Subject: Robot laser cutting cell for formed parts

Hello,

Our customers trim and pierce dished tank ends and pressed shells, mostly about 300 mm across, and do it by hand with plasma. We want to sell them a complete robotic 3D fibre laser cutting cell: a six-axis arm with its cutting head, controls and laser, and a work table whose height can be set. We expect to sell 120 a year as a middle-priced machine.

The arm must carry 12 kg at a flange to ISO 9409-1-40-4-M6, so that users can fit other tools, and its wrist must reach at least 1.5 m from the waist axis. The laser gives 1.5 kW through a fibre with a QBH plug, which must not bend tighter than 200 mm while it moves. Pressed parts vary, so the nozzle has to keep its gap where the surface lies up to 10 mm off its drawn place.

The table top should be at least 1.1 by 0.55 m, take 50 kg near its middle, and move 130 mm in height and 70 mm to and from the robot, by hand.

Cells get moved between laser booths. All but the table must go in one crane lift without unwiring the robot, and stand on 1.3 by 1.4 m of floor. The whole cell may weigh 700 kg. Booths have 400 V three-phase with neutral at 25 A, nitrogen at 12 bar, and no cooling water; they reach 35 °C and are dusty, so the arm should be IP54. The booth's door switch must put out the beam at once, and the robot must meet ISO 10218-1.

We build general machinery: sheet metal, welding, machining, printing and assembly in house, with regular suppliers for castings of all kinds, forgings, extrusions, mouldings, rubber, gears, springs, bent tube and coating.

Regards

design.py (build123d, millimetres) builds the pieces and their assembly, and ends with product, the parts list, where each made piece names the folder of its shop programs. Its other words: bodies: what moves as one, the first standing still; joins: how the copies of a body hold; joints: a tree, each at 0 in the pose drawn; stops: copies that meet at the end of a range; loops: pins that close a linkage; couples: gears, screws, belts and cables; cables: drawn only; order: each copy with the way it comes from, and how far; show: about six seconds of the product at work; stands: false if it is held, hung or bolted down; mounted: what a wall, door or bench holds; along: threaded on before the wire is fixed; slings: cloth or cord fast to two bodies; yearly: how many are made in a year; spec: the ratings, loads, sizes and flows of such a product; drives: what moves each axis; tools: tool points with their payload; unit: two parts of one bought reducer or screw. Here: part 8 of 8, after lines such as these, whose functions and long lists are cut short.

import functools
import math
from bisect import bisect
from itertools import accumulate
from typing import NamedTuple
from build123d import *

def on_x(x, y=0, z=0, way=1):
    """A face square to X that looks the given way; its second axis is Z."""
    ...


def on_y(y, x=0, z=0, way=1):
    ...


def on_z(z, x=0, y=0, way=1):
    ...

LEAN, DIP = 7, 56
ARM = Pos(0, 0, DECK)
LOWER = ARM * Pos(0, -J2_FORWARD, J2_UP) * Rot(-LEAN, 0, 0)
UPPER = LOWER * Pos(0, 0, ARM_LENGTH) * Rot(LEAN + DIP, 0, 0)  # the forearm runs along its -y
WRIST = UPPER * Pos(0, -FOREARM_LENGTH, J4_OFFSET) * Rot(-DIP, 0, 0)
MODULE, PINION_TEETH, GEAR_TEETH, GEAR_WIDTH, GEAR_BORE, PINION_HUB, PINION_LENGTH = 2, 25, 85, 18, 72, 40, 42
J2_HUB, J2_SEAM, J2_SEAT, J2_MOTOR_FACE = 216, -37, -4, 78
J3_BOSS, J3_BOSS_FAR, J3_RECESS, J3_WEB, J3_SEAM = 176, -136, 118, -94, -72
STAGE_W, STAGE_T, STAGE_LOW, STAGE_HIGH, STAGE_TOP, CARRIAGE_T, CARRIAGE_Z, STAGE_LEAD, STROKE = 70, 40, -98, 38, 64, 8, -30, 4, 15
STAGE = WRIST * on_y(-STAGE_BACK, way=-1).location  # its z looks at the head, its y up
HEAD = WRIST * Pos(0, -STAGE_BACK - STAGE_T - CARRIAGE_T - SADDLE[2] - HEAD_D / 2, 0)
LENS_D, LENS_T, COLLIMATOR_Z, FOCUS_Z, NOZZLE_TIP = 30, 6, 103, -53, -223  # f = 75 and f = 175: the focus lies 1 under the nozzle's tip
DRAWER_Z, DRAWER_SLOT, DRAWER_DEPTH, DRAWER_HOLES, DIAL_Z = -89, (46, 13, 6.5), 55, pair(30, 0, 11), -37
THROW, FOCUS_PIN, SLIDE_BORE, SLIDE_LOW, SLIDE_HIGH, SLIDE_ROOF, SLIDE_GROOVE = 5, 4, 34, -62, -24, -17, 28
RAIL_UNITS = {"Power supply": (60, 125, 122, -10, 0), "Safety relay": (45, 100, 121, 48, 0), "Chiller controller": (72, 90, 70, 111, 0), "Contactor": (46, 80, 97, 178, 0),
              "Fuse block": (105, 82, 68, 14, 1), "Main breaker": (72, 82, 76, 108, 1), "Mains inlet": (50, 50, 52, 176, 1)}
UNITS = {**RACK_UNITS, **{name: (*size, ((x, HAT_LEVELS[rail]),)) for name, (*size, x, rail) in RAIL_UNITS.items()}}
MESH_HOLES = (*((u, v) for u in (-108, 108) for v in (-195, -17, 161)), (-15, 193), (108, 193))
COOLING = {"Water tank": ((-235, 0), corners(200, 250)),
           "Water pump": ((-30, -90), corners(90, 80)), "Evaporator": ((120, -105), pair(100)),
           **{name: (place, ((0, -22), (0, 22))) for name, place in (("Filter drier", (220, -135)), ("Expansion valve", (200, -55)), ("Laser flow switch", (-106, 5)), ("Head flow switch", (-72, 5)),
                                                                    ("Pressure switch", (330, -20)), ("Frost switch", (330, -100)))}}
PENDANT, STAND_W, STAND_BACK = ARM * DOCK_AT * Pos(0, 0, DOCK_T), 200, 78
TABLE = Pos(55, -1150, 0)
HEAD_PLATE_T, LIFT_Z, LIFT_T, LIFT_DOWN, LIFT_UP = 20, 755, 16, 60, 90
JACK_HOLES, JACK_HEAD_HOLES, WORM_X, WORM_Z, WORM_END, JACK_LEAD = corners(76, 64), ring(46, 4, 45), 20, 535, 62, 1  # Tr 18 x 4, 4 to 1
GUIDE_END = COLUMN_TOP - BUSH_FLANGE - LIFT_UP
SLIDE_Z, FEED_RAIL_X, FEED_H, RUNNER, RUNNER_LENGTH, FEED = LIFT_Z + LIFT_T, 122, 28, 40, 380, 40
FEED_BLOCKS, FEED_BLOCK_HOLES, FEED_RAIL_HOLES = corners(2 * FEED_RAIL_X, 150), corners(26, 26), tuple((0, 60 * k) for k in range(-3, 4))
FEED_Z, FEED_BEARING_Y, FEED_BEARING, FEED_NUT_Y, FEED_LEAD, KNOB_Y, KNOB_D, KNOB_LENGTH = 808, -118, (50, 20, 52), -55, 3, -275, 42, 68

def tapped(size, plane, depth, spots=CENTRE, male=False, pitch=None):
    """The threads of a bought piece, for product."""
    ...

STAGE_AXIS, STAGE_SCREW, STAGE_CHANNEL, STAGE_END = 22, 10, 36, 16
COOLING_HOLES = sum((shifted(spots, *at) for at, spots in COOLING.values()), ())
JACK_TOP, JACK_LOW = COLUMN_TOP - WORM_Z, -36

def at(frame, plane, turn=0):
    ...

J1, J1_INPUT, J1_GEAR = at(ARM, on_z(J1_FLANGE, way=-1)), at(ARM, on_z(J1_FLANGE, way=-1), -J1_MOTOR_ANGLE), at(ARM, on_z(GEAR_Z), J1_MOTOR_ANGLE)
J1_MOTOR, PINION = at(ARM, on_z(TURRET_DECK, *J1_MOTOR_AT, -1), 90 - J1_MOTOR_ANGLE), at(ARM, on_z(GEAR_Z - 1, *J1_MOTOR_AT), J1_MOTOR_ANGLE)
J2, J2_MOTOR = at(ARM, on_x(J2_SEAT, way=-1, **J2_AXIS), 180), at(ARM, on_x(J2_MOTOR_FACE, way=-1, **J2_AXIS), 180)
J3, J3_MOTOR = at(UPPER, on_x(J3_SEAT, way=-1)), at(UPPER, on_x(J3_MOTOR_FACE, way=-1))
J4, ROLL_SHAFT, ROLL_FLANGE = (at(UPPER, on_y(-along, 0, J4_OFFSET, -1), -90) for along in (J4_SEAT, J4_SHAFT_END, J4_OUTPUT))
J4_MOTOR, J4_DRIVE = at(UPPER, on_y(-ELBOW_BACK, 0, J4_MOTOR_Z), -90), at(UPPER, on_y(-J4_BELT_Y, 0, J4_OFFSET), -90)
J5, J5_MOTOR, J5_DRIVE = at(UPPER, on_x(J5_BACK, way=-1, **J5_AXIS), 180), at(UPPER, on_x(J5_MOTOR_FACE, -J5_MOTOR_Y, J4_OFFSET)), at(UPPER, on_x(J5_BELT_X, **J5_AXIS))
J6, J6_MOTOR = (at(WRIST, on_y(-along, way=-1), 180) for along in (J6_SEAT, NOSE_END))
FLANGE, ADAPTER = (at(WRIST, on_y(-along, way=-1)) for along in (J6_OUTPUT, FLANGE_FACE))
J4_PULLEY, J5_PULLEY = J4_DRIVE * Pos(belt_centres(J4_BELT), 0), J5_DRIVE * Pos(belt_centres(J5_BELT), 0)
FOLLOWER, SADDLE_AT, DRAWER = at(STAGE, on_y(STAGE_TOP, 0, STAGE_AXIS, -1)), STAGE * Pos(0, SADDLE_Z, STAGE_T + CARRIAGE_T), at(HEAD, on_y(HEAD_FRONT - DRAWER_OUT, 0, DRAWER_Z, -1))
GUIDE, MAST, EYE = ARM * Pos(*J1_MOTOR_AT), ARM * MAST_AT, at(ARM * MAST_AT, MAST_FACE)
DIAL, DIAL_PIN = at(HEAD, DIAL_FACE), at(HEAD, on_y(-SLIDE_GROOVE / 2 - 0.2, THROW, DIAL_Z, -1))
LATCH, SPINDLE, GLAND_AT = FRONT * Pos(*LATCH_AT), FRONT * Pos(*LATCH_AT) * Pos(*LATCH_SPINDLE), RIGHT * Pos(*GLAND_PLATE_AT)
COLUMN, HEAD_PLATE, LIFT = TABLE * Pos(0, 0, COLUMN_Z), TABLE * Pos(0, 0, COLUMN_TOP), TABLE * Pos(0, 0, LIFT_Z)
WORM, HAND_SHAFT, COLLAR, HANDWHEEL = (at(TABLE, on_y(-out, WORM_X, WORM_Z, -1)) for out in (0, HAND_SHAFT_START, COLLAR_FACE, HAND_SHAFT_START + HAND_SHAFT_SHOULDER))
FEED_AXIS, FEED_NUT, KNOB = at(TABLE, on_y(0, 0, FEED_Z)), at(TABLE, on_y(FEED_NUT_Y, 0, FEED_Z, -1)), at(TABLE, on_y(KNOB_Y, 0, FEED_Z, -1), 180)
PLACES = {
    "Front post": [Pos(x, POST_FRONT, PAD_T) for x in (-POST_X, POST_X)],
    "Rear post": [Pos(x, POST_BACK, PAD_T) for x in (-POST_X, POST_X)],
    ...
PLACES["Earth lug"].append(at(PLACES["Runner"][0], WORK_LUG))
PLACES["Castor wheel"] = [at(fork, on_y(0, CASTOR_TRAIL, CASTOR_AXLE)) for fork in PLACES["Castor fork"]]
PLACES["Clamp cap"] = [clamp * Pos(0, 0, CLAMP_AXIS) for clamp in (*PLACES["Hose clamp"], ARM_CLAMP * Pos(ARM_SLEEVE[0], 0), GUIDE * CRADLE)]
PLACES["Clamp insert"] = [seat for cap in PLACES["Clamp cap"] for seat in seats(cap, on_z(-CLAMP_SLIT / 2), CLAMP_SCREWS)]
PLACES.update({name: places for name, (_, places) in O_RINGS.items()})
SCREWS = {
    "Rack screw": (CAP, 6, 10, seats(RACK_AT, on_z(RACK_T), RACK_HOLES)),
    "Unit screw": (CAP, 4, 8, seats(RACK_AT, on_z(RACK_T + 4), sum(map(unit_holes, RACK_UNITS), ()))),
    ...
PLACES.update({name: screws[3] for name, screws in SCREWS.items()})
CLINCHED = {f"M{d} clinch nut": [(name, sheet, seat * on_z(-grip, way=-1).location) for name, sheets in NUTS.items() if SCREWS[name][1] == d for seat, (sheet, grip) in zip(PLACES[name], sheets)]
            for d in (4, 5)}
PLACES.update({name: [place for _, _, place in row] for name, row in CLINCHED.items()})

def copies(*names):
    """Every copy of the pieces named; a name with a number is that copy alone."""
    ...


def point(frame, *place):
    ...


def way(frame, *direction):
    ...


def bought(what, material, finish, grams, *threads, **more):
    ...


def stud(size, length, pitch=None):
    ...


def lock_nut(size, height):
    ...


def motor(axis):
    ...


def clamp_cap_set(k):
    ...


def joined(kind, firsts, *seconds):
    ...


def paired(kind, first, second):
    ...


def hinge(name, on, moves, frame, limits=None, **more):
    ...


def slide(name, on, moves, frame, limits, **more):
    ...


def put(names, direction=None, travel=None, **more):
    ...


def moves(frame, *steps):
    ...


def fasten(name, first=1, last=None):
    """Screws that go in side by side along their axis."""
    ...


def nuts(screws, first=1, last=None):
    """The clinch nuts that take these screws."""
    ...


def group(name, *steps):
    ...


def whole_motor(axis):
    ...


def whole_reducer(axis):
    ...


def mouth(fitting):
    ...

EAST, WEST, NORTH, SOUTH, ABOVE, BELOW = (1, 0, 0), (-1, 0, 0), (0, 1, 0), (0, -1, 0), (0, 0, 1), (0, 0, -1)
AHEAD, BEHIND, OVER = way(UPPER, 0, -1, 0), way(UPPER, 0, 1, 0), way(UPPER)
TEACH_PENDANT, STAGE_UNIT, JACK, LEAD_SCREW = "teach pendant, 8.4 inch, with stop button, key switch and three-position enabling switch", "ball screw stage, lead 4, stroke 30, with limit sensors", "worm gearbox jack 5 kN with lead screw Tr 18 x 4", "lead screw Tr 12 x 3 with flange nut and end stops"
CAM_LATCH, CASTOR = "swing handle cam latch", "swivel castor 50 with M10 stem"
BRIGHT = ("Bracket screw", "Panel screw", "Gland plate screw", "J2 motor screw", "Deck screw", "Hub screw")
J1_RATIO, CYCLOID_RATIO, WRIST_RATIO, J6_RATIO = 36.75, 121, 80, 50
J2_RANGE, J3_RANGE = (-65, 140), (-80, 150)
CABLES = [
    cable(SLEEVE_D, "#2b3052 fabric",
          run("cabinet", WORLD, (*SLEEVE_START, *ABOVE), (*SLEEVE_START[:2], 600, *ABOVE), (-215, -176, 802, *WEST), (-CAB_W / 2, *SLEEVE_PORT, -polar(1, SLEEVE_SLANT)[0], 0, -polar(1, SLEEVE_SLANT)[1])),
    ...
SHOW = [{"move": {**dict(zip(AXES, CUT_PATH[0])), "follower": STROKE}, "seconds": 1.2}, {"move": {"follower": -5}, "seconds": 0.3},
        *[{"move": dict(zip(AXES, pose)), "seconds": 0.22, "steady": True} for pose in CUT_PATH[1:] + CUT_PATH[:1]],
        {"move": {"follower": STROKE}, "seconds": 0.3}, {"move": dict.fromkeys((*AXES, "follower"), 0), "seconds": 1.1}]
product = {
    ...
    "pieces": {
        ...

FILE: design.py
        **{name: bought("water flow switch 24 V, open without flow", "brass", "brass", 180) for name in ("Laser flow switch", "Head flow switch")},
        "Pocket handle": bought("snap-in pocket handle 100", "ABS", "black plastic", 22),
        "Stop button": bought("emergency stop button 22, two contacts", "PA6", "red plastic", 60, stud(22, 12)),
        "Key switch": bought("key switch 22", "zinc", "chrome", 70, stud(22, 12)),
        "Blanking plug": bought("blanking plug 22", "PA6", "black plastic", 6, stud(22, 12)),
        "Button nut": lock_nut(22, 4),
        "Pendant case": bought(TEACH_PENDANT, "ABS", "#4b5057 plastic", 1150),
        "Pendant screen": bought(TEACH_PENDANT, "glass", "#d3bfd3 plastic", 120),
        "Screen gasket": bought(TEACH_PENDANT, "rubber", "black rubber", 6),
        "Pendant key": bought(TEACH_PENDANT, "PC", "white plastic", 1),
        "Pendant stop": bought(TEACH_PENDANT, "PA6", "red plastic", 40),
        "Pendant switch": bought(TEACH_PENDANT, "zinc", "chrome", 40),
        "Levelling foot": bought("levelling foot 86, M12", "steel", "#7d8085 paint", 420, tapped(12, on_z(110), 60, male=True)),
        "Castor fork": bought(CASTOR, "steel", "zinc steel", 150, tapped(10, on_z(14), 14, male=True)),
        "Castor wheel": bought(CASTOR, "PA6", "light grey plastic", 40),
        "Guide bush": bought("flanged bronze bush 20 x 28 x 50", "bronze", "brass", 135),
        "Guide rod": bought("hardened linear shaft 20, tapped M8 at both ends", "steel", "chrome", 580, tapped(8, on_z(0, way=-1), 20), tapped(8, on_z(LIFT_Z - GUIDE_END), 20)),
        "Stop washer": bought("large washer ISO 7093 M8", "steel", "zinc steel", 6),
        "Jack housing": bought(JACK, "cast iron", "dark grey paint", 2400, tapped(8, on_z(JACK_TOP), 16, JACK_HOLES)),
        "Jack worm": bought(JACK, "steel", "steel", 160),
        "Jack screw": bought(JACK, "steel", "steel", 1300, tapped(6, on_z(0), 14, JACK_HEAD_HOLES)),
        "Handwheel": bought("handwheel 92, bore 12", "bakelite", "black plastic", 160, tapped(5, on_x(15, 0, 7), 9)),
        "Hub washer": bought("wide washer 5.3 x 30", "steel", "zinc steel", 8),
        "Bellows": bought("pleated way cover 330 x 280 of coated cloth", "fabric", "black fabric", 300),
        "Dome": bought("dished tank head 335 x 2, the work", "steel", "steel", 2150, prop=True),
        "Feed block": bought("linear guide block 15", "steel", "steel", 180, tapped(4, on_z(0, way=-1), 5, FEED_BLOCK_HOLES)),
        "Feed rail": bought("linear guide rail 15", "steel", "steel", 560),
        "Feed screw": bought(LEAD_SCREW, "steel", "steel", 230),
        "Feed nut": bought(LEAD_SCREW, "bronze", "brass", 90),
        **{name: {"bought": f"ISO{standard} M{d}x{length}", **({"finish": "zinc steel"} if name in BRIGHT else {})} for name, (standard, d, length, _) in SCREWS.items()}},
    "bodies": {
        "cabinet": [],
        "turret": copies("Turret", "J1 reducer case", "J1 case screw", "Tube seal", *motor("J1"), "J1 motor screw", "Turret plate", "Turret plate screw", "Tail plate", "Tail screw", "Tail hood", "Tail cheek",
                         "Hood screw", *nuts("Hood screw"), "Hood grommet", "Earth lug-4", "Turret earth screw", "Encoder battery", "Battery screw", "Buffer", "Waist stop pin", "Grease nipple-1", "Grease plug-1",
                         "Grease plug-2", "Waist liner", "Waist grommet", "Cup screw", "Collar nut-4", "Turret guide", "Guide screw", *clamp_cap_set(5),
                         "J1 case seal", "J2 case seal", "Motor pilot seal",
                         "J2 reducer case", "J2 case screw", *motor("J2"), "J2 motor screw"),
        "J1 input": copies("J1 reducer input", "Centre gear", "Gear screw"),
        "J1 rotor": copies("J1 rotor", "Pinion", "Pinion screw"),
        "J2 rotor": copies("J2 rotor", "J2 reducer input"),
        "lower arm": copies("Lower arm", "J2 reducer output", "J2 output screw", "J3 reducer output", "J3 output screw", "Shoulder cap", "Elbow cap", "Boss cap screw", "Arm clamp", "Arm clamp screw-1", "Arm clamp screw-2",
                            "Shoulder ring", "Elbow ring", *clamp_cap_set(4), "Grease nipple-2", "Grease nipple-3", "Output seal"),
        "elbow": copies("Elbow housing", "J3 reducer case", "J3 case screw", *motor("J3"), "J3 motor screw", "Motor cover", "Motor cover screw", "User plate", "User plate screw", "User socket",
                        "Socket nut-3", "Air coupling-1", "Air coupling-2", "Air coupling nut-1", "Air coupling nut-2", "Hose bracket", "Bracket screw", "Hose clamp-1", "Hose clamp-2", "Bracket clamp screw",
                        *clamp_cap_set(1), *clamp_cap_set(2), "Grease nipple-4", "Grease plug-3", "Grease plug-4", "J3 case seal", "J3 pilot seal", "J4 case seal", "Rear dowel", "J4 reducer case",
                        "J4 case screw", "Rear plate", "Rear plate screw", "Roll bearing outer", *motor("J4"), "J4 motor screw", "J4 belt", "Rear cap", "Rear cap screw", "Elbow grommet", "Lead socket"),
        "J3 rotor": copies("J3 rotor", "J3 reducer input"),
        "J4 input": copies("J4 reducer input", "Roll shaft", "Roll shaft screw", "Roll bearing inner", "Pulley spacer", "J4 pulley", "J4 pulley screw"),
        "J4 rotor": copies("J4 rotor", "Motor pulley-1", "Motor pulley screw-1"),
        "forearm": copies("Forearm", "J4 reducer output", "Roll flange", "Guard tube", "Guard grommet", "Lead grommet", "J4 output screw", "Forearm screw", "J5 reducer case", "J5 case screw", *motor("J5"), "J5 motor screw", "Pitch motor plate",
                          "Motor plate screw", "J5 belt", "Pitch bearing outer", "Belt cover", "Cable cover", "Side cover screw", "Hatch", "Hatch screw"),
        "J5 input": copies("J5 reducer input", "J5 pulley", "J5 pulley screw"),
        "J5 rotor": copies("J5 rotor", "Motor pulley-2", "Motor pulley screw-2"),
        "wrist": copies("Wrist body", "J5 reducer output", "J5 output screw", "Trunnion", "Trunnion screw", "Pitch bearing inner", "Wrist motor plate", *motor("J6"), "J6 motor screw",
                        "J6 reducer case", "J6 case screw"),
        "J6 rotor": copies("J6 rotor", "J6 reducer input", "J6 input screw"),
        "flange": copies("Tool flange", "J6 reducer output", "J6 output screw", "Flange dowel", "Adapter", "Adapter screw", "Stage base", "Stage dowel", "Stage screw", *motor("Follower"), "Follower motor screw",
                         "Terminal plug"),
        "follower rotor": copies("Follower rotor", "Stage spindle"),
        "head": copies("Head body", "Stage carriage", "Saddle", "Saddle screw", "Saddle dowel", "Head screw", "Collimating lens", "Lens cell", "Centring screw", "Centring plunger",
                       "Window ring", "Drawer seal", "Collimator barrel", "Fibre plug", "Drawer gasket", "Keeper screw", "Ceramic insert", "Ceramic seal", "Sensor contact", "Screen screw",
                       "Window drawer", "Drawer front", "Drawer front screw", "Window", "Window seal", "Drawer screw", "Water plug", "Nozzle holder", "Ceramic ring", "Ring nut", "Nozzle", "Head fitting", "Amplifier", "Amplifier screw"),
        "focus knob": copies("Focus knob", "Focus pin", "Knob seal"),
        "lens slide": copies("Lens slide", "Focusing lens", "Lens ring"),
        "door": copies("Door", "Hinge socket", "Cable hook", "Hook screw", *nuts("Hook screw"), "Latch", "Latch screw", "Earth stud", "Earth lug-5", "Earth stud nut"),
        "latch": copies("Latch spindle", "Latch tongue", "Tongue screw"),
        "pendant": copies("Pendant case", "Screen gasket", "Pendant screen", "Pendant key", "Pendant stop", "Pendant switch"),
        "table": copies("Plinth", "Plinth cheek", "Castor bar", "Levelling foot", "Foot nut", "Castor fork", "Castor wheel", "Column post", "Wide rail", "Narrow rail", "Lower post screw", "Lower rail screw",
                        "Upper post screw", "Upper rail screw", "Column front", "Column back", "Column side", "Panel screw", "Head plate", "Guide bush", "Jack housing", "Jack bolt", "Shaft collar", "Collar screw", *copies("Collar nut")[:3]),
        "handwheel": copies("Handwheel", "Handwheel screw", "Hub washer", "Hub screw", "Hand shaft", "Hand shaft screw", "Jack worm"),
        "lift": copies("Lift plate", "Jack screw", "Jack head screw", "Guide rod", "Rod screw", "Stop washer", "Stop screw", "Feed block", "Block screw", "Feed bearing", "Feed bearing screw", "Bellows"),
        "knob": copies("Feed screw", "Feed sleeve", "Feed knob", "Knob screw", "Knob end screw"),
        "top": copies("Table top", "Runner", "Feed rail", "Rail screw", "Nut lug", "Feed nut", "Nut screw", "Earth lug-6", "Earth screw-4", "Dome")},
    "joins": [
        *joined("weld", "Front post", "Long rail-1", "Long rail-3", "Top plate", "Fascia"), *joined("weld", "Rear post", "Long rail-2", "Long rail-4", "Top plate", "Rear panel"),
        *joined("weld", "Front post-1, Rear post-1", "Short rail-1", "Short rail-3", "Left panel"), *joined("weld", "Front post-2, Rear post-2", "Short rail-2", "Short rail-4", "Right panel"),
        *joined("weld", "Short rail-5, Short rail-6", "Long rail-3", "Long rail-4", "Top plate"), *joined("weld", "Long rail-1, Long rail-2", "Cabinet floor"),
        *joined("weld", "Strap", "Cabinet floor", "Long rail-4"), *paired("weld", "Front post, Rear post", "Foot pad"),
        *[[f"Gusset-{k + 1}", host, "weld"] for k in range(8) for host in (copies("Front post", "Rear post")[k // 2], f"Foot pad-{k // 2 + 1}")],
        *paired("weld", "Eye block", "Front post-1, Rear post-2, Front post-2, Top plate"),
        *joined("weld", "Hinge pin", "Left panel"), *joined("weld", "Hinge socket", "Door"),
        *joined("weld", "Chiller floor", "Chiller front", "Chiller back"), *joined("weld", "Lid cheek", "Chiller lid"), *joined("weld", "Tail cheek", "Tail hood"),
        *joined("snap", "Hood grommet", "Tail hood"), *paired("snap", "Pocket handle", "Chiller side"),
        *joined("snap", "Hose grommet", "Chiller front"), *joined("snap", "Compressor mount", "Compressor"), *joined("clamp", "Waist liner", "Waist grommet"),
        *joined("press", "Focus knob", "Focus pin"), *joined("press", "Nozzle holder", "Sensor contact"),
        *joined("press", "Base", "Base dowel", "Diamond pin", "Cable tube"), *joined("press", "Turret", "Tube seal"), *joined("glue", "Rear plate", "Roll bearing outer"),
        *joined("press", "Roll shaft", "Roll bearing inner"), *joined("glue", "Forearm", "Pitch bearing outer"), *joined("press", "Trunnion", "Pitch bearing inner"),
        *joined("press", "Tool flange", "Flange dowel"), *joined("press", "Top plate", "Deck grommet"), *joined("press", "Elbow housing", "Elbow grommet"),
        *joined("snap", "Sleeve entry", "Left panel"), *joined("glue", "Roll flange", "Guard tube"), *joined("press", "Guard tube", "Lead grommet", "Guard grommet"),
        *joined("press", "Elbow housing", "Rear dowel"), *joined("press", "Adapter", "Stage dowel"), *joined("press", "Saddle", "Saddle dowel"), *joined("press", "Window drawer", "Drawer seal"),
        *[[insert, copies("Hose clamp", "Arm clamp", "Turret guide")[k // 2], "press"] for k, insert in enumerate(copies("Clamp insert"))],

        *[[f"{name}-1", f"Hat rail-{unit[-1] + 1}", "snap"] for name, unit in RAIL_UNITS.items()],
        *[[nut, f"{sheet}-1", "press"] for name, row in CLINCHED.items() for nut, (_, sheet, _) in zip(copies(name), row)], *joined("press", "Door", "Earth stud"),
        *joined("crimp", "Rear post-2", "Rivet nut-1", "Rivet nut-2"), *joined("crimp", "Rear post-1", "Rivet nut-3", "Rivet nut-4"),
        *joined("weld", "Plinth cheek", "Plinth"), *paired("weld", "Castor bar", "Plinth cheek"), *joined("weld", "Castor bar", "Plinth"), *joined("press", "Head plate", "Guide bush"),
        *joined("glue", "Bellows", "Head plate", "Lift plate"),  # by self-adhesive hook-and-loop tape, which peels off for service
        *joined("weld", "Table top", "Runner", "Nut lug"), *joined("rests", "Dome", "Table top")],
    # Each axis has its whole range; the controller keeps the arm off the cabinet and the pendant, and while the head is on, keeps that off the hose bracket
    # and J1 to J4 and J6 within the fibre's limits, which are still to be worked out for the wider bends. With the rated load it accelerates the flange by 7 m/s2 at most, which J4's bearing (258 N m of tilt) bears.
    "joints": [
        hinge("J1", "cabinet", "turret", ARM, (-167, 167)),
        hinge("J2", "turret", "lower arm", at(LOWER, on_x(J2_SEAM)), [limit + LEAN for limit in J2_RANGE]),
        hinge("J3", "lower arm", "elbow", at(UPPER, on_x(J3_SEAM, way=-1)), [limit + LEAN + DIP for limit in J3_RANGE]),
        hinge("J4", "elbow", "forearm", ROLL_FLANGE, (-190, 190)),
        hinge("J5", "forearm", "wrist", at(WRIST, on_x(0, way=-1)), (-135 - DIP, 135 - DIP)),
        hinge("J6", "wrist", "flange", FLANGE, (-360, 360)),
        slide("follower", "flange", "head", at(STAGE, on_y(CARRIAGE_Z, 0, STAGE_AXIS)), (-STROKE, STROKE)),
        hinge("focus knob", "head", "focus knob", DIAL, holds_by=["Knob seal-1", "Head body-1"]),
        slide("focus", "head", "lens slide", HEAD * Pos(0, 0, DIAL_Z), (-THROW, THROW)),
        hinge("J1 input", "turret", "J1 input", J1_GEAR),
        hinge("J1 rotor", "turret", "J1 rotor", PINION),
        hinge("J2 rotor", "turret", "J2 rotor", J2_MOTOR),
        hinge("J3 rotor", "elbow", "J3 rotor", J3_MOTOR),
        hinge("J4 input", "elbow", "J4 input", J4_DRIVE),
        hinge("J4 rotor", "elbow", "J4 rotor", J4_PULLEY),
        hinge("J5 input", "forearm", "J5 input", J5_DRIVE),
        hinge("J5 rotor", "forearm", "J5 rotor", J5_PULLEY),
        hinge("J6 rotor", "wrist", "J6 rotor", J6_MOTOR),
        hinge("follower rotor", "flange", "follower rotor", FOLLOWER),
        hinge("door", "cabinet", "door", PLACES["Hinge pin"][0] * Rot(180, 0, 0), (0, 226), after={"latch": 90}, holds_by="hand"),
        hinge("latch", "door", "latch", SPINDLE, holds_by=["Latch spindle-1", "Latch-1"]),
        slide("pendant", "cabinet", "pendant", PENDANT, (0, 400), loose=True),
        slide("table", "cabinet", "table", at(TABLE, on_y(0, way=-1)), (0, 1200), loose=True),
        hinge("handwheel", "table", "handwheel", WORM, (-360 * LIFT_DOWN / JACK_LEAD, 360 * LIFT_UP / JACK_LEAD), holds_by=["Jack worm-1", "Jack housing-1"]),
        slide("lift", "table", "lift", LIFT, (-LIFT_DOWN, LIFT_UP)),
        hinge("knob", "lift", "knob", FEED_AXIS * Pos(0, 0, FEED_BEARING_Y), (-360 * FEED / FEED_LEAD, 360 * FEED / FEED_LEAD)),
        slide("feed", "lift", "top", FEED_AXIS, (-FEED, FEED))],
    "stops": [
        {"joint": "lift", "at": -LIFT_DOWN, "between": ["Jack screw-1", "Jack housing-1"]}, {"joint": "lift", "at": LIFT_UP, "between": ["Stop washer-1", "Guide bush-1"]},
        {"joint": "feed", "at": -FEED, "between": ["Feed nut-1", "Feed screw-1"]}, {"joint": "feed", "at": FEED, "between": ["Feed nut-1", "Feed screw-1"]}],
    "loops": [{"between": ["lens slide", "focus knob"], "type": "slot", "at": point(DIAL_PIN), "axis": way(DIAL_PIN), "along": list(EAST)}],
    "couples": [
        {"follows": "J1 input", "drive": "J1", "ratio": J1_RATIO, "between": ["J1 reducer input-1", "J1 reducer output-1"], "unit": True},
        {"follows": "J1 rotor", "drive": "J1 input", "ratio": -GEAR_TEETH / PINION_TEETH, "between": ["Pinion-1", "Centre gear-1"]},
        {"follows": "J2 rotor", "drive": "J2", "ratio": -CYCLOID_RATIO, "between": ["J2 reducer input-1", "J2 reducer output-1"], "unit": True},
        {"follows": "J3 rotor", "drive": "J3", "ratio": -CYCLOID_RATIO, "between": ["J3 reducer input-1", "J3 reducer output-1"], "unit": True},
        {"follows": "J4 input", "drive": "J4", "ratio": WRIST_RATIO, "between": ["J4 reducer input-1", "J4 reducer output-1"], "unit": True},
        {"follows": "J4 rotor", "drive": "J4 input", "between": ["Motor pulley-1", "J4 pulley-1"], "belt": "J4 belt-1"},
        {"follows": "J5 input", "drive": "J5", "ratio": WRIST_RATIO, "between": ["J5 reducer input-1", "J5 reducer output-1"], "unit": True},
        {"follows": "J5 rotor", "drive": "J5 input", "between": ["Motor pulley-2", "J5 pulley-1"], "belt": "J5 belt-1"},
        {"follows": "J6 rotor", "drive": "J6", "ratio": -J6_RATIO, "between": ["J6 reducer input-1", "J6 reducer output-1"], "unit": True},
        {"follows": "follower rotor", "drive": "follower", "ratio": 360 / STAGE_LEAD, "between": ["Stage spindle-1", "Stage carriage-1"], "unit": True},
        {"follows": "lift", "drive": "handwheel", "ratio": JACK_LEAD / 360, "between": ["Jack screw-1", "Jack worm-1"], "unit": True},
        {"follows": "feed", "drive": "knob", "ratio": FEED_LEAD / 360, "between": ["Feed nut-1", "Feed screw-1"], "unit": True}],
    # the motor's torque times the ratio, times 0.8 for a cycloidal reducer and 0.7 for a strain wave one, and no more than the reducer bears
    "drives": [{"joint": joint, "by": [f"{axis} stator-1", f"{axis} rotor-1"], "rated": rated, "peak": peak, "speed": speed, "brake": True} for joint, axis, rated, peak, speed in (
        ("J1", "J1", 630, 1900, 169), ("J2", "J2", 920, 2500, 169), ("J3", "J3", 370, 1030, 169), ("J4", "J4", 52, 137, 300), ("J5", "J5", 34, 74, 220), ("J6", "J6", 11, 33, 720),
        ("follower", "Follower", 400, 1200, 200))],
    "tools": [{"on": "Tool flange-1", "at": point(ADAPTER), "payload_kg": 12}],
    "slings": [["Bellows-1", "table", "lift"]],
    "cables": CABLES,
    "order": [
        # the frame is coated once it is welded, before anything is screwed to it; the cables and hoses are laid as each unit goes in
        put("Foot pad"), put("Front post, Rear post", ABOVE, 40), put("Gusset", ABOVE, 900), put("Long rail-1, Long rail-2", ABOVE, 900), put("Short rail-1, Short rail-2", ABOVE, 900),
        group("floor", put("Cabinet floor"), put(nuts("Laser screw") + nuts("Valve screw") + nuts("Earth screw", 2, 2), BELOW, 10)), put("@floor", ABOVE, 900), put("Strap", ABOVE, 900), put("Long rail-3, Long rail-4", ABOVE, 100), put("Short rail-3, Short rail-4, Short rail-5, Short rail-6", ABOVE, 100),
        put(copies("Eye block")[:3], ABOVE, 40), group("deck", put("Top plate"), put("Eye block-4", ABOVE, 40)),
        put("@deck", ABOVE, 40), put("Fascia", SOUTH, 200), group("right panel", put("Right panel"), put(nuts("Gland plate screw"), WEST, 10)), put("@right panel", EAST, 200),
        group("left panel", put("Left panel"), put(nuts("Anchor screw"), EAST, 10)), put("@left panel", WEST, 200), group("rear panel", put("Rear panel"), put(nuts("Entry screw"), NORTH, 10)), put("@rear panel", NORTH, 200),
        put("Rivet nut", NORTH, 30), put("Sleeve entry", WEST, 100), put("Eye bolt, Deck grommet", ABOVE, 40), fasten("Deck screw", 1, 2), put("Entry frame", SOUTH, 800), fasten("Entry screw"),
        put("Isolator switch", path=[[80, 0, 0], [0, -700, 0]]), put("Isolator handle, Booth socket, Work socket", WEST, 60), put("Socket nut-1, Socket nut-2", path=[[90, 0, 0], [0, -700, 0]]),
        group("anchor", put("Hose clamp-3"), put("Clamp insert-5, Clamp insert-6", WEST, 20)), put("@anchor", WEST, 100), fasten("Anchor screw"),
        put("Earth lug-2, Gas valve", path=[[0, 0, 10], [0, -800, 0]]), put("Valve screw, Earth screw-2", path=[[0, 0, 110], [0, -800, 0]]),
        put("Laser source", SOUTH, 800), fasten("Laser screw"), put("Exit filter, Filter fan", EAST, 250), put("Filter screw", path=[[-90, 0, 0], [0, -800, 0]]), put("Cable gland, Mains gland", EAST, 150),
        put("Gland nut, Mains gland nut", path=[[-90, 0, 0], [0, 0, 150], [0, -700, 0]]),
        group("gland plate", put("Gland plate"), put("Pendant socket", EAST, 30), put("Pendant socket nut", WEST, 30)), put("@gland plate", EAST, 150), fasten("Gland plate screw"), put("Dust cap", EAST, 60),
        group("chiller", put("Chiller floor"), put(nuts("Cooling screw") + nuts("Compressor screw") + nuts("Earth screw", 3), BELOW, 20), put(nuts("Chiller screw", 13, 14), path=[[10, 0, 0], [0, 0, 30]]),
              put(nuts("Chiller screw", 15, 16), path=[[-10, 0, 0], [0, 0, 30]]), put("Chiller front", SOUTH, 60), put("Chiller back", NORTH, 60), put(nuts("Chiller screw", 17), path=[[0, -10, 0], [0, 0, 30]]),
              put(nuts("Chiller screw", 1, 6), path=[[10, 0, 0], [0, 0, 750]]), put(nuts("Chiller screw", 7, 12), path=[[-10, 0, 0], [0, 0, 750]]),
              put("Earth lug-3", ABOVE, 750), fasten("Earth screw", 3, 3), put(", ".join(COOLING), ABOVE, 750), put(copies("Cooling screw")[:len(COOLING_HOLES)], ABOVE, 750),
              group("compressor", put("Compressor"), put("Compressor mount", BELOW, 40), put("Mount sleeve", ABOVE, 300)), put("@compressor", ABOVE, 750), put("Compressor screw", ABOVE, 750),
              group("condenser", put("Condenser shroud"), put(nuts("Shroud screw"), SOUTH, 80), put("Condenser", SOUTH, 70), fasten("Cooling screw", len(COOLING_HOLES) + 1)),
              put("@condenser", path=[[0, -10, 0], [0, 0, 400]]), fasten("Shroud screw")),
        put("@chiller", NORTH, 200), fasten("Hanger screw"), put("Hose grommet", path=[[0, -15, 0], [0, 0, 150], [0, -800, 0]]),
        group("far side", put("Chiller side-1"), put("Dust mesh-1", EAST, 20), fasten("Mesh screw", 1, len(MESH_HOLES))), put("@far side", WEST, 100), put("Pocket handle-1", WEST, 100), fasten("Chiller screw", 1, 6), fasten("Chiller screw", 13, 14),
        group("near side", put("Chiller side-2"), put("Dust mesh-2", WEST, 20), fasten("Mesh screw", len(MESH_HOLES) + 1)), put("@near side", EAST, 100), put("Pocket handle-2", EAST, 100), fasten("Chiller screw", 7, 12), fasten("Chiller screw", 15, 16),
        group("lid", put("Chiller lid"), put("Lid cheek-1", WEST, 20), put("Lid cheek-2", EAST, 20), put("Stop button, Key switch, Blanking plug", ABOVE, 60), put("Button nut", BELOW, 130)),
        put("@lid", ABOVE, 200), fasten("Chiller screw", 17),
        group("turret", put("Turret"), put("Tube seal", BELOW, 120), put("Earth lug-4", ABOVE, 400), fasten("Turret earth screw"),
              put("Waist stop pin", BELOW, 40), put("Grease nipple-1", WEST, 40), put("Grease plug-1", EAST, 40), put("Grease plug-2", NORTH, 300),
              group("waist reducer", put(whole_reducer("J1")), put("J1 case seal", ABOVE, 50), put("Centre gear", ABOVE, 30), fasten("Gear screw")), put("@waist reducer", BELOW, 120), fasten("J1 case screw"),
              group("waist motor", put(whole_motor("J1")), put("Motor pilot seal-1", BELOW, 60), put("Pinion", BELOW, 60), fasten("Pinion screw")), put("@waist motor", ABOVE, 400), fasten("J1 motor screw"),
              group("base", put("Base"), put("Cable tube", ABOVE, 60), put("Collar seal", ABOVE, 140), put("Base dowel, Diamond pin", BELOW, 30)), put("@base", BELOW, 260), fasten("J1 output screw"),
              group("liner", put("Waist liner"), put("Waist grommet", ABOVE, 30), fasten("Cup screw"), put("Collar nut-4", WEST, 30)), put("@liner", ABOVE, 500), fasten("Guide screw", 1, 2),
              group("guide", put("Turret guide"), put("Clamp insert-9, Clamp insert-10", ABOVE, 60)), put("@guide", ABOVE, 400), fasten("Guide screw", 3)),
        put("@turret", ABOVE, 40), put("Base bolt", path=[[0, 0, -130], [0, -800, 0]]),
        group("rack", put("Mounting plate"), put(nuts("Earth screw", 1, 1), NORTH, 10), put("Earth lug-1", SOUTH, 20), fasten("Earth screw", 1, 1),
              put("Hat rail, Earth bar", SOUTH, 20), fasten("Hat rail screw"), fasten("Earth bar screw"), put(", ".join(UNITS), SOUTH, 200), fasten("Unit screw"),
              put("Standoff", SOUTH, 200), put("Brake board", SOUTH, 200), fasten("Board screw")),
        put("@rack", SOUTH, 800), fasten("Rack screw"),
        group("shelf", put("Connector shelf"), put("Arm socket, Air coupling-3, Air coupling-4", BELOW, 20),
              put(copies("Socket nut")[3:] + copies("Air coupling nut")[2:], ABOVE, 160)),
        put("@shelf", path=[[0, 0, -70], [0, -600, 0]]), put("Shelf screw", path=[[0, 0, -130], [0, -600, 0]]),
        group("mast", put("Mast"), put("Sleeve eye", ABOVE, 80), fasten("Arm clamp screw", 3)), put("@mast", ABOVE, 400), put("Mast screw", path=[[0, 0, 100], way(MAST, 200, 0, 0), [0, 0, 400]]),
        put("Turret plate", EAST, 400), fasten("Turret plate screw"),
        group("tail", put("Tail plate"), put(nuts("Hood screw"), path=[[0, 0, -5], [0, 60, 0]]), put("Encoder battery", NORTH, 60), fasten("Battery screw")), put("@tail", NORTH, 600), fasten("Tail screw"),
        group("hood", put("Tail hood"), put("Tail cheek-1", WEST, 20), put("Tail cheek-2", EAST, 20), put("Hood grommet", ABOVE, 20)), put("@hood", NORTH, 600), fasten("Hood screw"), put("Buffer", SOUTH, 200),
        group("shoulder reducer", put(whole_reducer("J2")), put("J2 case seal", EAST, 80)), put("@shoulder reducer", WEST, 600), fasten("J2 case screw"),
        group("shoulder motor", put(whole_motor("J2")), put("Motor pilot seal-2", WEST, 60)), put("@shoulder motor", EAST, 500), fasten("J2 motor screw"),
        group("lower arm", put("Lower arm"), put("Output seal", EAST, 80), put("Grease nipple-2, Grease nipple-3", WEST, 100)),
        put("@lower arm", WEST, 500), put("Shoulder ring", WEST, 400), fasten("J2 output screw"), put("Shoulder cap", WEST, 400), fasten("Boss cap screw", 1, 4),
        group("arm clamp", put("Arm clamp"), put("Clamp insert-7, Clamp insert-8", WEST, 20)), put("@arm clamp", WEST, 400), fasten("Arm clamp screw", 1, 2),
        group("elbow", put("Elbow housing"), group("elbow reducer", put(whole_reducer("J3")), put("J3 case seal", EAST, 60)), put("@elbow reducer", WEST, 120), fasten("J3 case screw"),
              group("elbow motor", put(whole_motor("J3")), put("J3 pilot seal", WEST, 50)), put("@elbow motor", EAST, 160), fasten("J3 motor screw"),
              group("roll reducer", put(whole_reducer("J4")), put("J4 case seal-1", BEHIND, 40), put("J4 case seal-2", BEHIND, 40), put("Roll shaft", BEHIND, 20), fasten("Roll shaft screw")),
              put("@roll reducer", AHEAD, 260), fasten("J4 case screw"),
              group("rear plate", put("Rear plate"), put("Lead socket", BEHIND, 20), put("Roll bearing outer, Roll bearing inner", BEHIND, 20), put(whole_motor("J4"), AHEAD, 40), fasten("J4 motor screw")),
              put("Rear dowel", BEHIND, 160), put("@rear plate", BEHIND, 300), fasten("Rear plate screw"), put("Motor pulley-1", BEHIND, 160), fasten("Motor pulley screw", 1, 1),
              put("Pulley spacer", BEHIND, 160), group("roll pulley", put("J4 pulley"), fasten("J4 pulley screw")), put("@roll pulley", BEHIND, 160), put("J4 belt", in_place="threaded"),
              put("Elbow grommet, Grease nipple-4", WEST, 80), put("Grease plug-3", BEHIND, 60), put("Grease plug-4", EAST, 140),
              group("roll flange", put("Roll flange"), put("Guard tube", AHEAD, 240)), put("@roll flange", AHEAD, 240), fasten("J4 output screw"), put("Lead grommet", AHEAD, 30), put("Guard grommet", BEHIND, 160)),
        put("@elbow", EAST, 600), put("Elbow ring", WEST, 400), fasten("J3 output screw"), put("Elbow cap", WEST, 400), fasten("Boss cap screw", 5),
        group("forearm", put("Forearm"), put("Wrist body", AHEAD, 150), put(whole_reducer("J5"), EAST, 60), fasten("J5 case screw"), fasten("J5 output screw"),
              group("trunnion", put("Trunnion"), put("Pitch bearing outer, Pitch bearing inner", EAST, 30)), put("@trunnion", WEST, 50), fasten("Trunnion screw"),
              group("pitch motor", put("Pitch motor plate"), put(whole_motor("J5"), WEST, 40), fasten("J5 motor screw"), put("Motor pulley-2", EAST, 30), fasten("Motor pulley screw", 2)),
              put("@pitch motor", EAST, 160), put("J5 pulley", EAST, 30), fasten("J5 pulley screw"), put("J5 belt", in_place="threaded"), fasten("Motor plate screw"),
              put("Belt cover", EAST, 40), fasten("Side cover screw", 1, 6),
              group("flange motor", put("Wrist motor plate"), put(whole_motor("J6"), NORTH, 40), fasten("J6 motor screw"), put("J6 reducer input", SOUTH, 30), fasten("J6 input screw")),
              put("@flange motor", SOUTH, 160), put("J6 reducer case, J6 reducer output", SOUTH, 40), fasten("J6 case screw"), put("Tool flange", SOUTH, 30), fasten("J6 output screw"), put("Flange dowel", SOUTH, 20)),
        put("@forearm", AHEAD, 360), *(put(names, path=moves(UPPER, (0, -40, 0), (side * 400, 0, 0))) for names, side in (("Forearm screw-1, Forearm screw-4", 1), ("Forearm screw-2, Forearm screw-3", -1))),
        # the harness and the wrist's leads are plugged in and tried, and only then are the covers closed
        put("Cable cover", WEST, 300), fasten("Side cover screw", 7), put("Hatch", OVER, 300), fasten("Hatch screw"), put("Rear cap", BEHIND, 300), fasten("Rear cap screw"),
        put("Motor cover", EAST, 300), fasten("Motor cover screw"),
        group("user plate", put("User plate"), put("User socket, Air coupling-1, Air coupling-2", EAST, 30), put("Socket nut-3, Air coupling nut-1, Air coupling nut-2", WEST, 30)), put("@user plate", EAST, 300), fasten("User plate screw"),
        group("bracket", put("Hose bracket"), put("Hose clamp-1, Hose clamp-2", OVER, 80), put(", ".join(copies("Clamp insert")[:4]), way(PLACES["Hose clamp"][0]), 80), fasten("Bracket clamp screw")), put("@bracket", OVER, 300), fasten("Bracket screw"),
        put("Adapter", SOUTH, 30), fasten("Adapter screw"), put("Stage dowel", SOUTH, 20),
        group("stage", put("Stage base, Stage spindle, Stage carriage"), put(whole_motor("Follower"), ABOVE, 40), fasten("Follower motor screw")),
        put("@stage", SOUTH, 60), put("Stage screw", SOUTH, 80),
        group("head", put("Head body"), put("Saddle", NORTH, 20), put("Saddle dowel", NORTH, 40), fasten("Head screw"), put("Collimating lens, Lens cell", ABOVE, 40),
              group("barrel", put("Collimator barrel"), put("Window-2", BELOW, 25), put("Window ring-2", BELOW, 25)), put("@barrel", ABOVE, 30),
              put("Centring plunger-1", WEST, 20), put("Centring plunger-2", NORTH, 60), fasten("Centring screw", 1, 1), put("Centring screw-2", SOUTH, 30),
              put("Fibre plug", ABOVE, 20), group("lens slide", put("Lens slide"), put("Focusing lens", BELOW, 20), put("Lens ring", BELOW, 20)), put("@lens slide", BELOW, 100),
              group("focus knob", put("Focus knob"), put("Focus pin", NORTH, 20), put("Knob seal", NORTH, 30)), put("@focus knob", SOUTH, 30), fasten("Keeper screw"),
              put("Nozzle holder", BELOW, 20), put("Sensor contact", BELOW, 30), fasten("Screen screw"),
              group("insulator", put("Ceramic ring, Ceramic insert"), put("Ceramic seal", ABOVE, 10)), put("@insulator", BELOW, 20), put("Ring nut", BELOW, 30), put("Nozzle", BELOW, 20),
              group("drawer", put("Window drawer"), put("Drawer gasket", SOUTH, 10), put("Drawer front", SOUTH, 10), fasten("Drawer front screw"), put("Drawer seal", BELOW, 20),
                    put("Window seal", ABOVE, 30), put("Window-1", ABOVE, 30), put("Window ring-1", ABOVE, 30)),
              put("@drawer", SOUTH, 70), fasten("Drawer screw"), fasten("Water plug")),
        put("@head", SOUTH, 60), fasten("Saddle screw"), put("Head fitting", EAST, 500), put("Amplifier", WEST, 500), fasten("Amplifier screw"), put("Terminal plug", EAST, 500),
        # the dressed sleeve is threaded through the mast's eye and laid into its five cradles
        *(step for k, cap in enumerate(PLACES["Clamp cap"], 1) for step in (put(f"Clamp cap-{k}", way(cap), 300), fasten("Clamp cap screw", 2 * k - 1, 2 * k))),
        group("door", put("Door"), put(nuts("Hook screw"), NORTH, 20), put("Earth stud", SOUTH, 20), put("Earth lug-5", NORTH, 20), put("Earth stud nut", NORTH, 20),
              put("Hinge socket, Hinge pin", WEST, 20), put("Cable hook", SOUTH, 20), fasten("Hook screw"), put("Latch, Latch spindle", SOUTH, 100), fasten("Latch screw"),
              put("Latch tongue", NORTH, 20), fasten("Tongue screw")),
        put("@door", path=[[-20, 0, 0], [0, -300, 0]]),
        put("Pendant holder", ABOVE, 100), fasten("Deck screw", 3), put("Pendant case, Screen gasket, Pendant screen, Pendant key, Pendant stop, Pendant switch", ABOVE, 400),
        group("table", put("Plinth"), put("Castor bar", BELOW, 40), put("Plinth cheek-1", WEST, 20), put("Plinth cheek-2", EAST, 20), put("Foot nut", BELOW, 20), put("Levelling foot", BELOW, 130),
              put("Castor fork, Castor wheel", BELOW, 100),
              put("Column post", ABOVE, 20), fasten("Lower post screw"), put("Wide rail-1, Wide rail-2, Narrow rail-1, Narrow rail-2", ABOVE, 500), fasten("Lower rail screw"),
              group("head plate", put("Head plate"), put("Guide bush", BELOW, 70), put("Wide rail-3, Wide rail-4, Narrow rail-3, Narrow rail-4", BELOW, 40), fasten("Upper rail screw"),
                    put("Jack housing, Jack worm, Jack screw", BELOW, 220), fasten("Jack bolt"), put("Hand shaft", SOUTH, 140), fasten("Hand shaft screw")),
              put("@head plate", ABOVE, 400), fasten("Upper post screw"), put("Bellows", ABOVE, 160),
              group("lift", put("Lift plate"), put("Guide rod", BELOW, 20), fasten("Rod screw"), put("Feed block, Feed bearing", ABOVE, 20), fasten("Block screw"), fasten("Feed bearing screw")),
              put("@lift", ABOVE, 320), fasten("Jack head screw"), put("Stop washer", path=[[0, 0, -10], [0, 400, 0]]), fasten("Stop screw"),
              group("front", put("Column front"), put("Shaft collar", SOUTH, 20), fasten("Collar screw"), put("Collar nut-1, Collar nut-2, Collar nut-3", NORTH, 20)),
              put("Column back", NORTH, 220), put("@front", SOUTH, 220), put("Column side-1", WEST, 140), put("Column side-2", EAST, 140),
              fasten("Panel screw", 1, 4), fasten("Panel screw", 5, 8), fasten("Panel screw", 9, 12), fasten("Panel screw", 13),
              put("Handwheel", SOUTH, 220), fasten("Handwheel screw"), put("Hub washer", SOUTH, 220), fasten("Hub screw"),
              group("top", put("Table top"), put("Runner, Nut lug", BELOW, 60), put("Feed rail", BELOW, 40), fasten("Rail screw"), put("Feed screw, Feed nut", SOUTH, 360), fasten("Nut screw"),
                    put("Earth lug-6", WEST, 600), fasten("Earth screw", 4)),
              put("@top", NORTH, 700), put("Feed sleeve", SOUTH, 220), put("Feed knob", SOUTH, 80), fasten("Knob screw"), fasten("Knob end screw"), put("Dome", ABOVE, 20)),
        put("@table", SOUTH, 900)],
    "show": SHOW,
    "stands": False,
    "mounted": copies("Foot pad"),
    # the mass is an estimate: arm 190 kg, cabinet with laser and chiller 280 kg, table 100 kg
    "spec": {"grams": 570000, "volts": 230, "watts": 9000, "mates": [["Tool flange-1", "PCD 40"]],
             "flows": [*({"of": "water", "bar": 4, "in": mouth(k), "out": mouth(k + 1), "bore": 2} for k in (0, 2)),
                       {"of": "nitrogen", "bar": 12, "in": mouth(4), "out": point(HEAD, 0, 0, NOZZLE_TIP + 1), "bore": 1.2}]}}
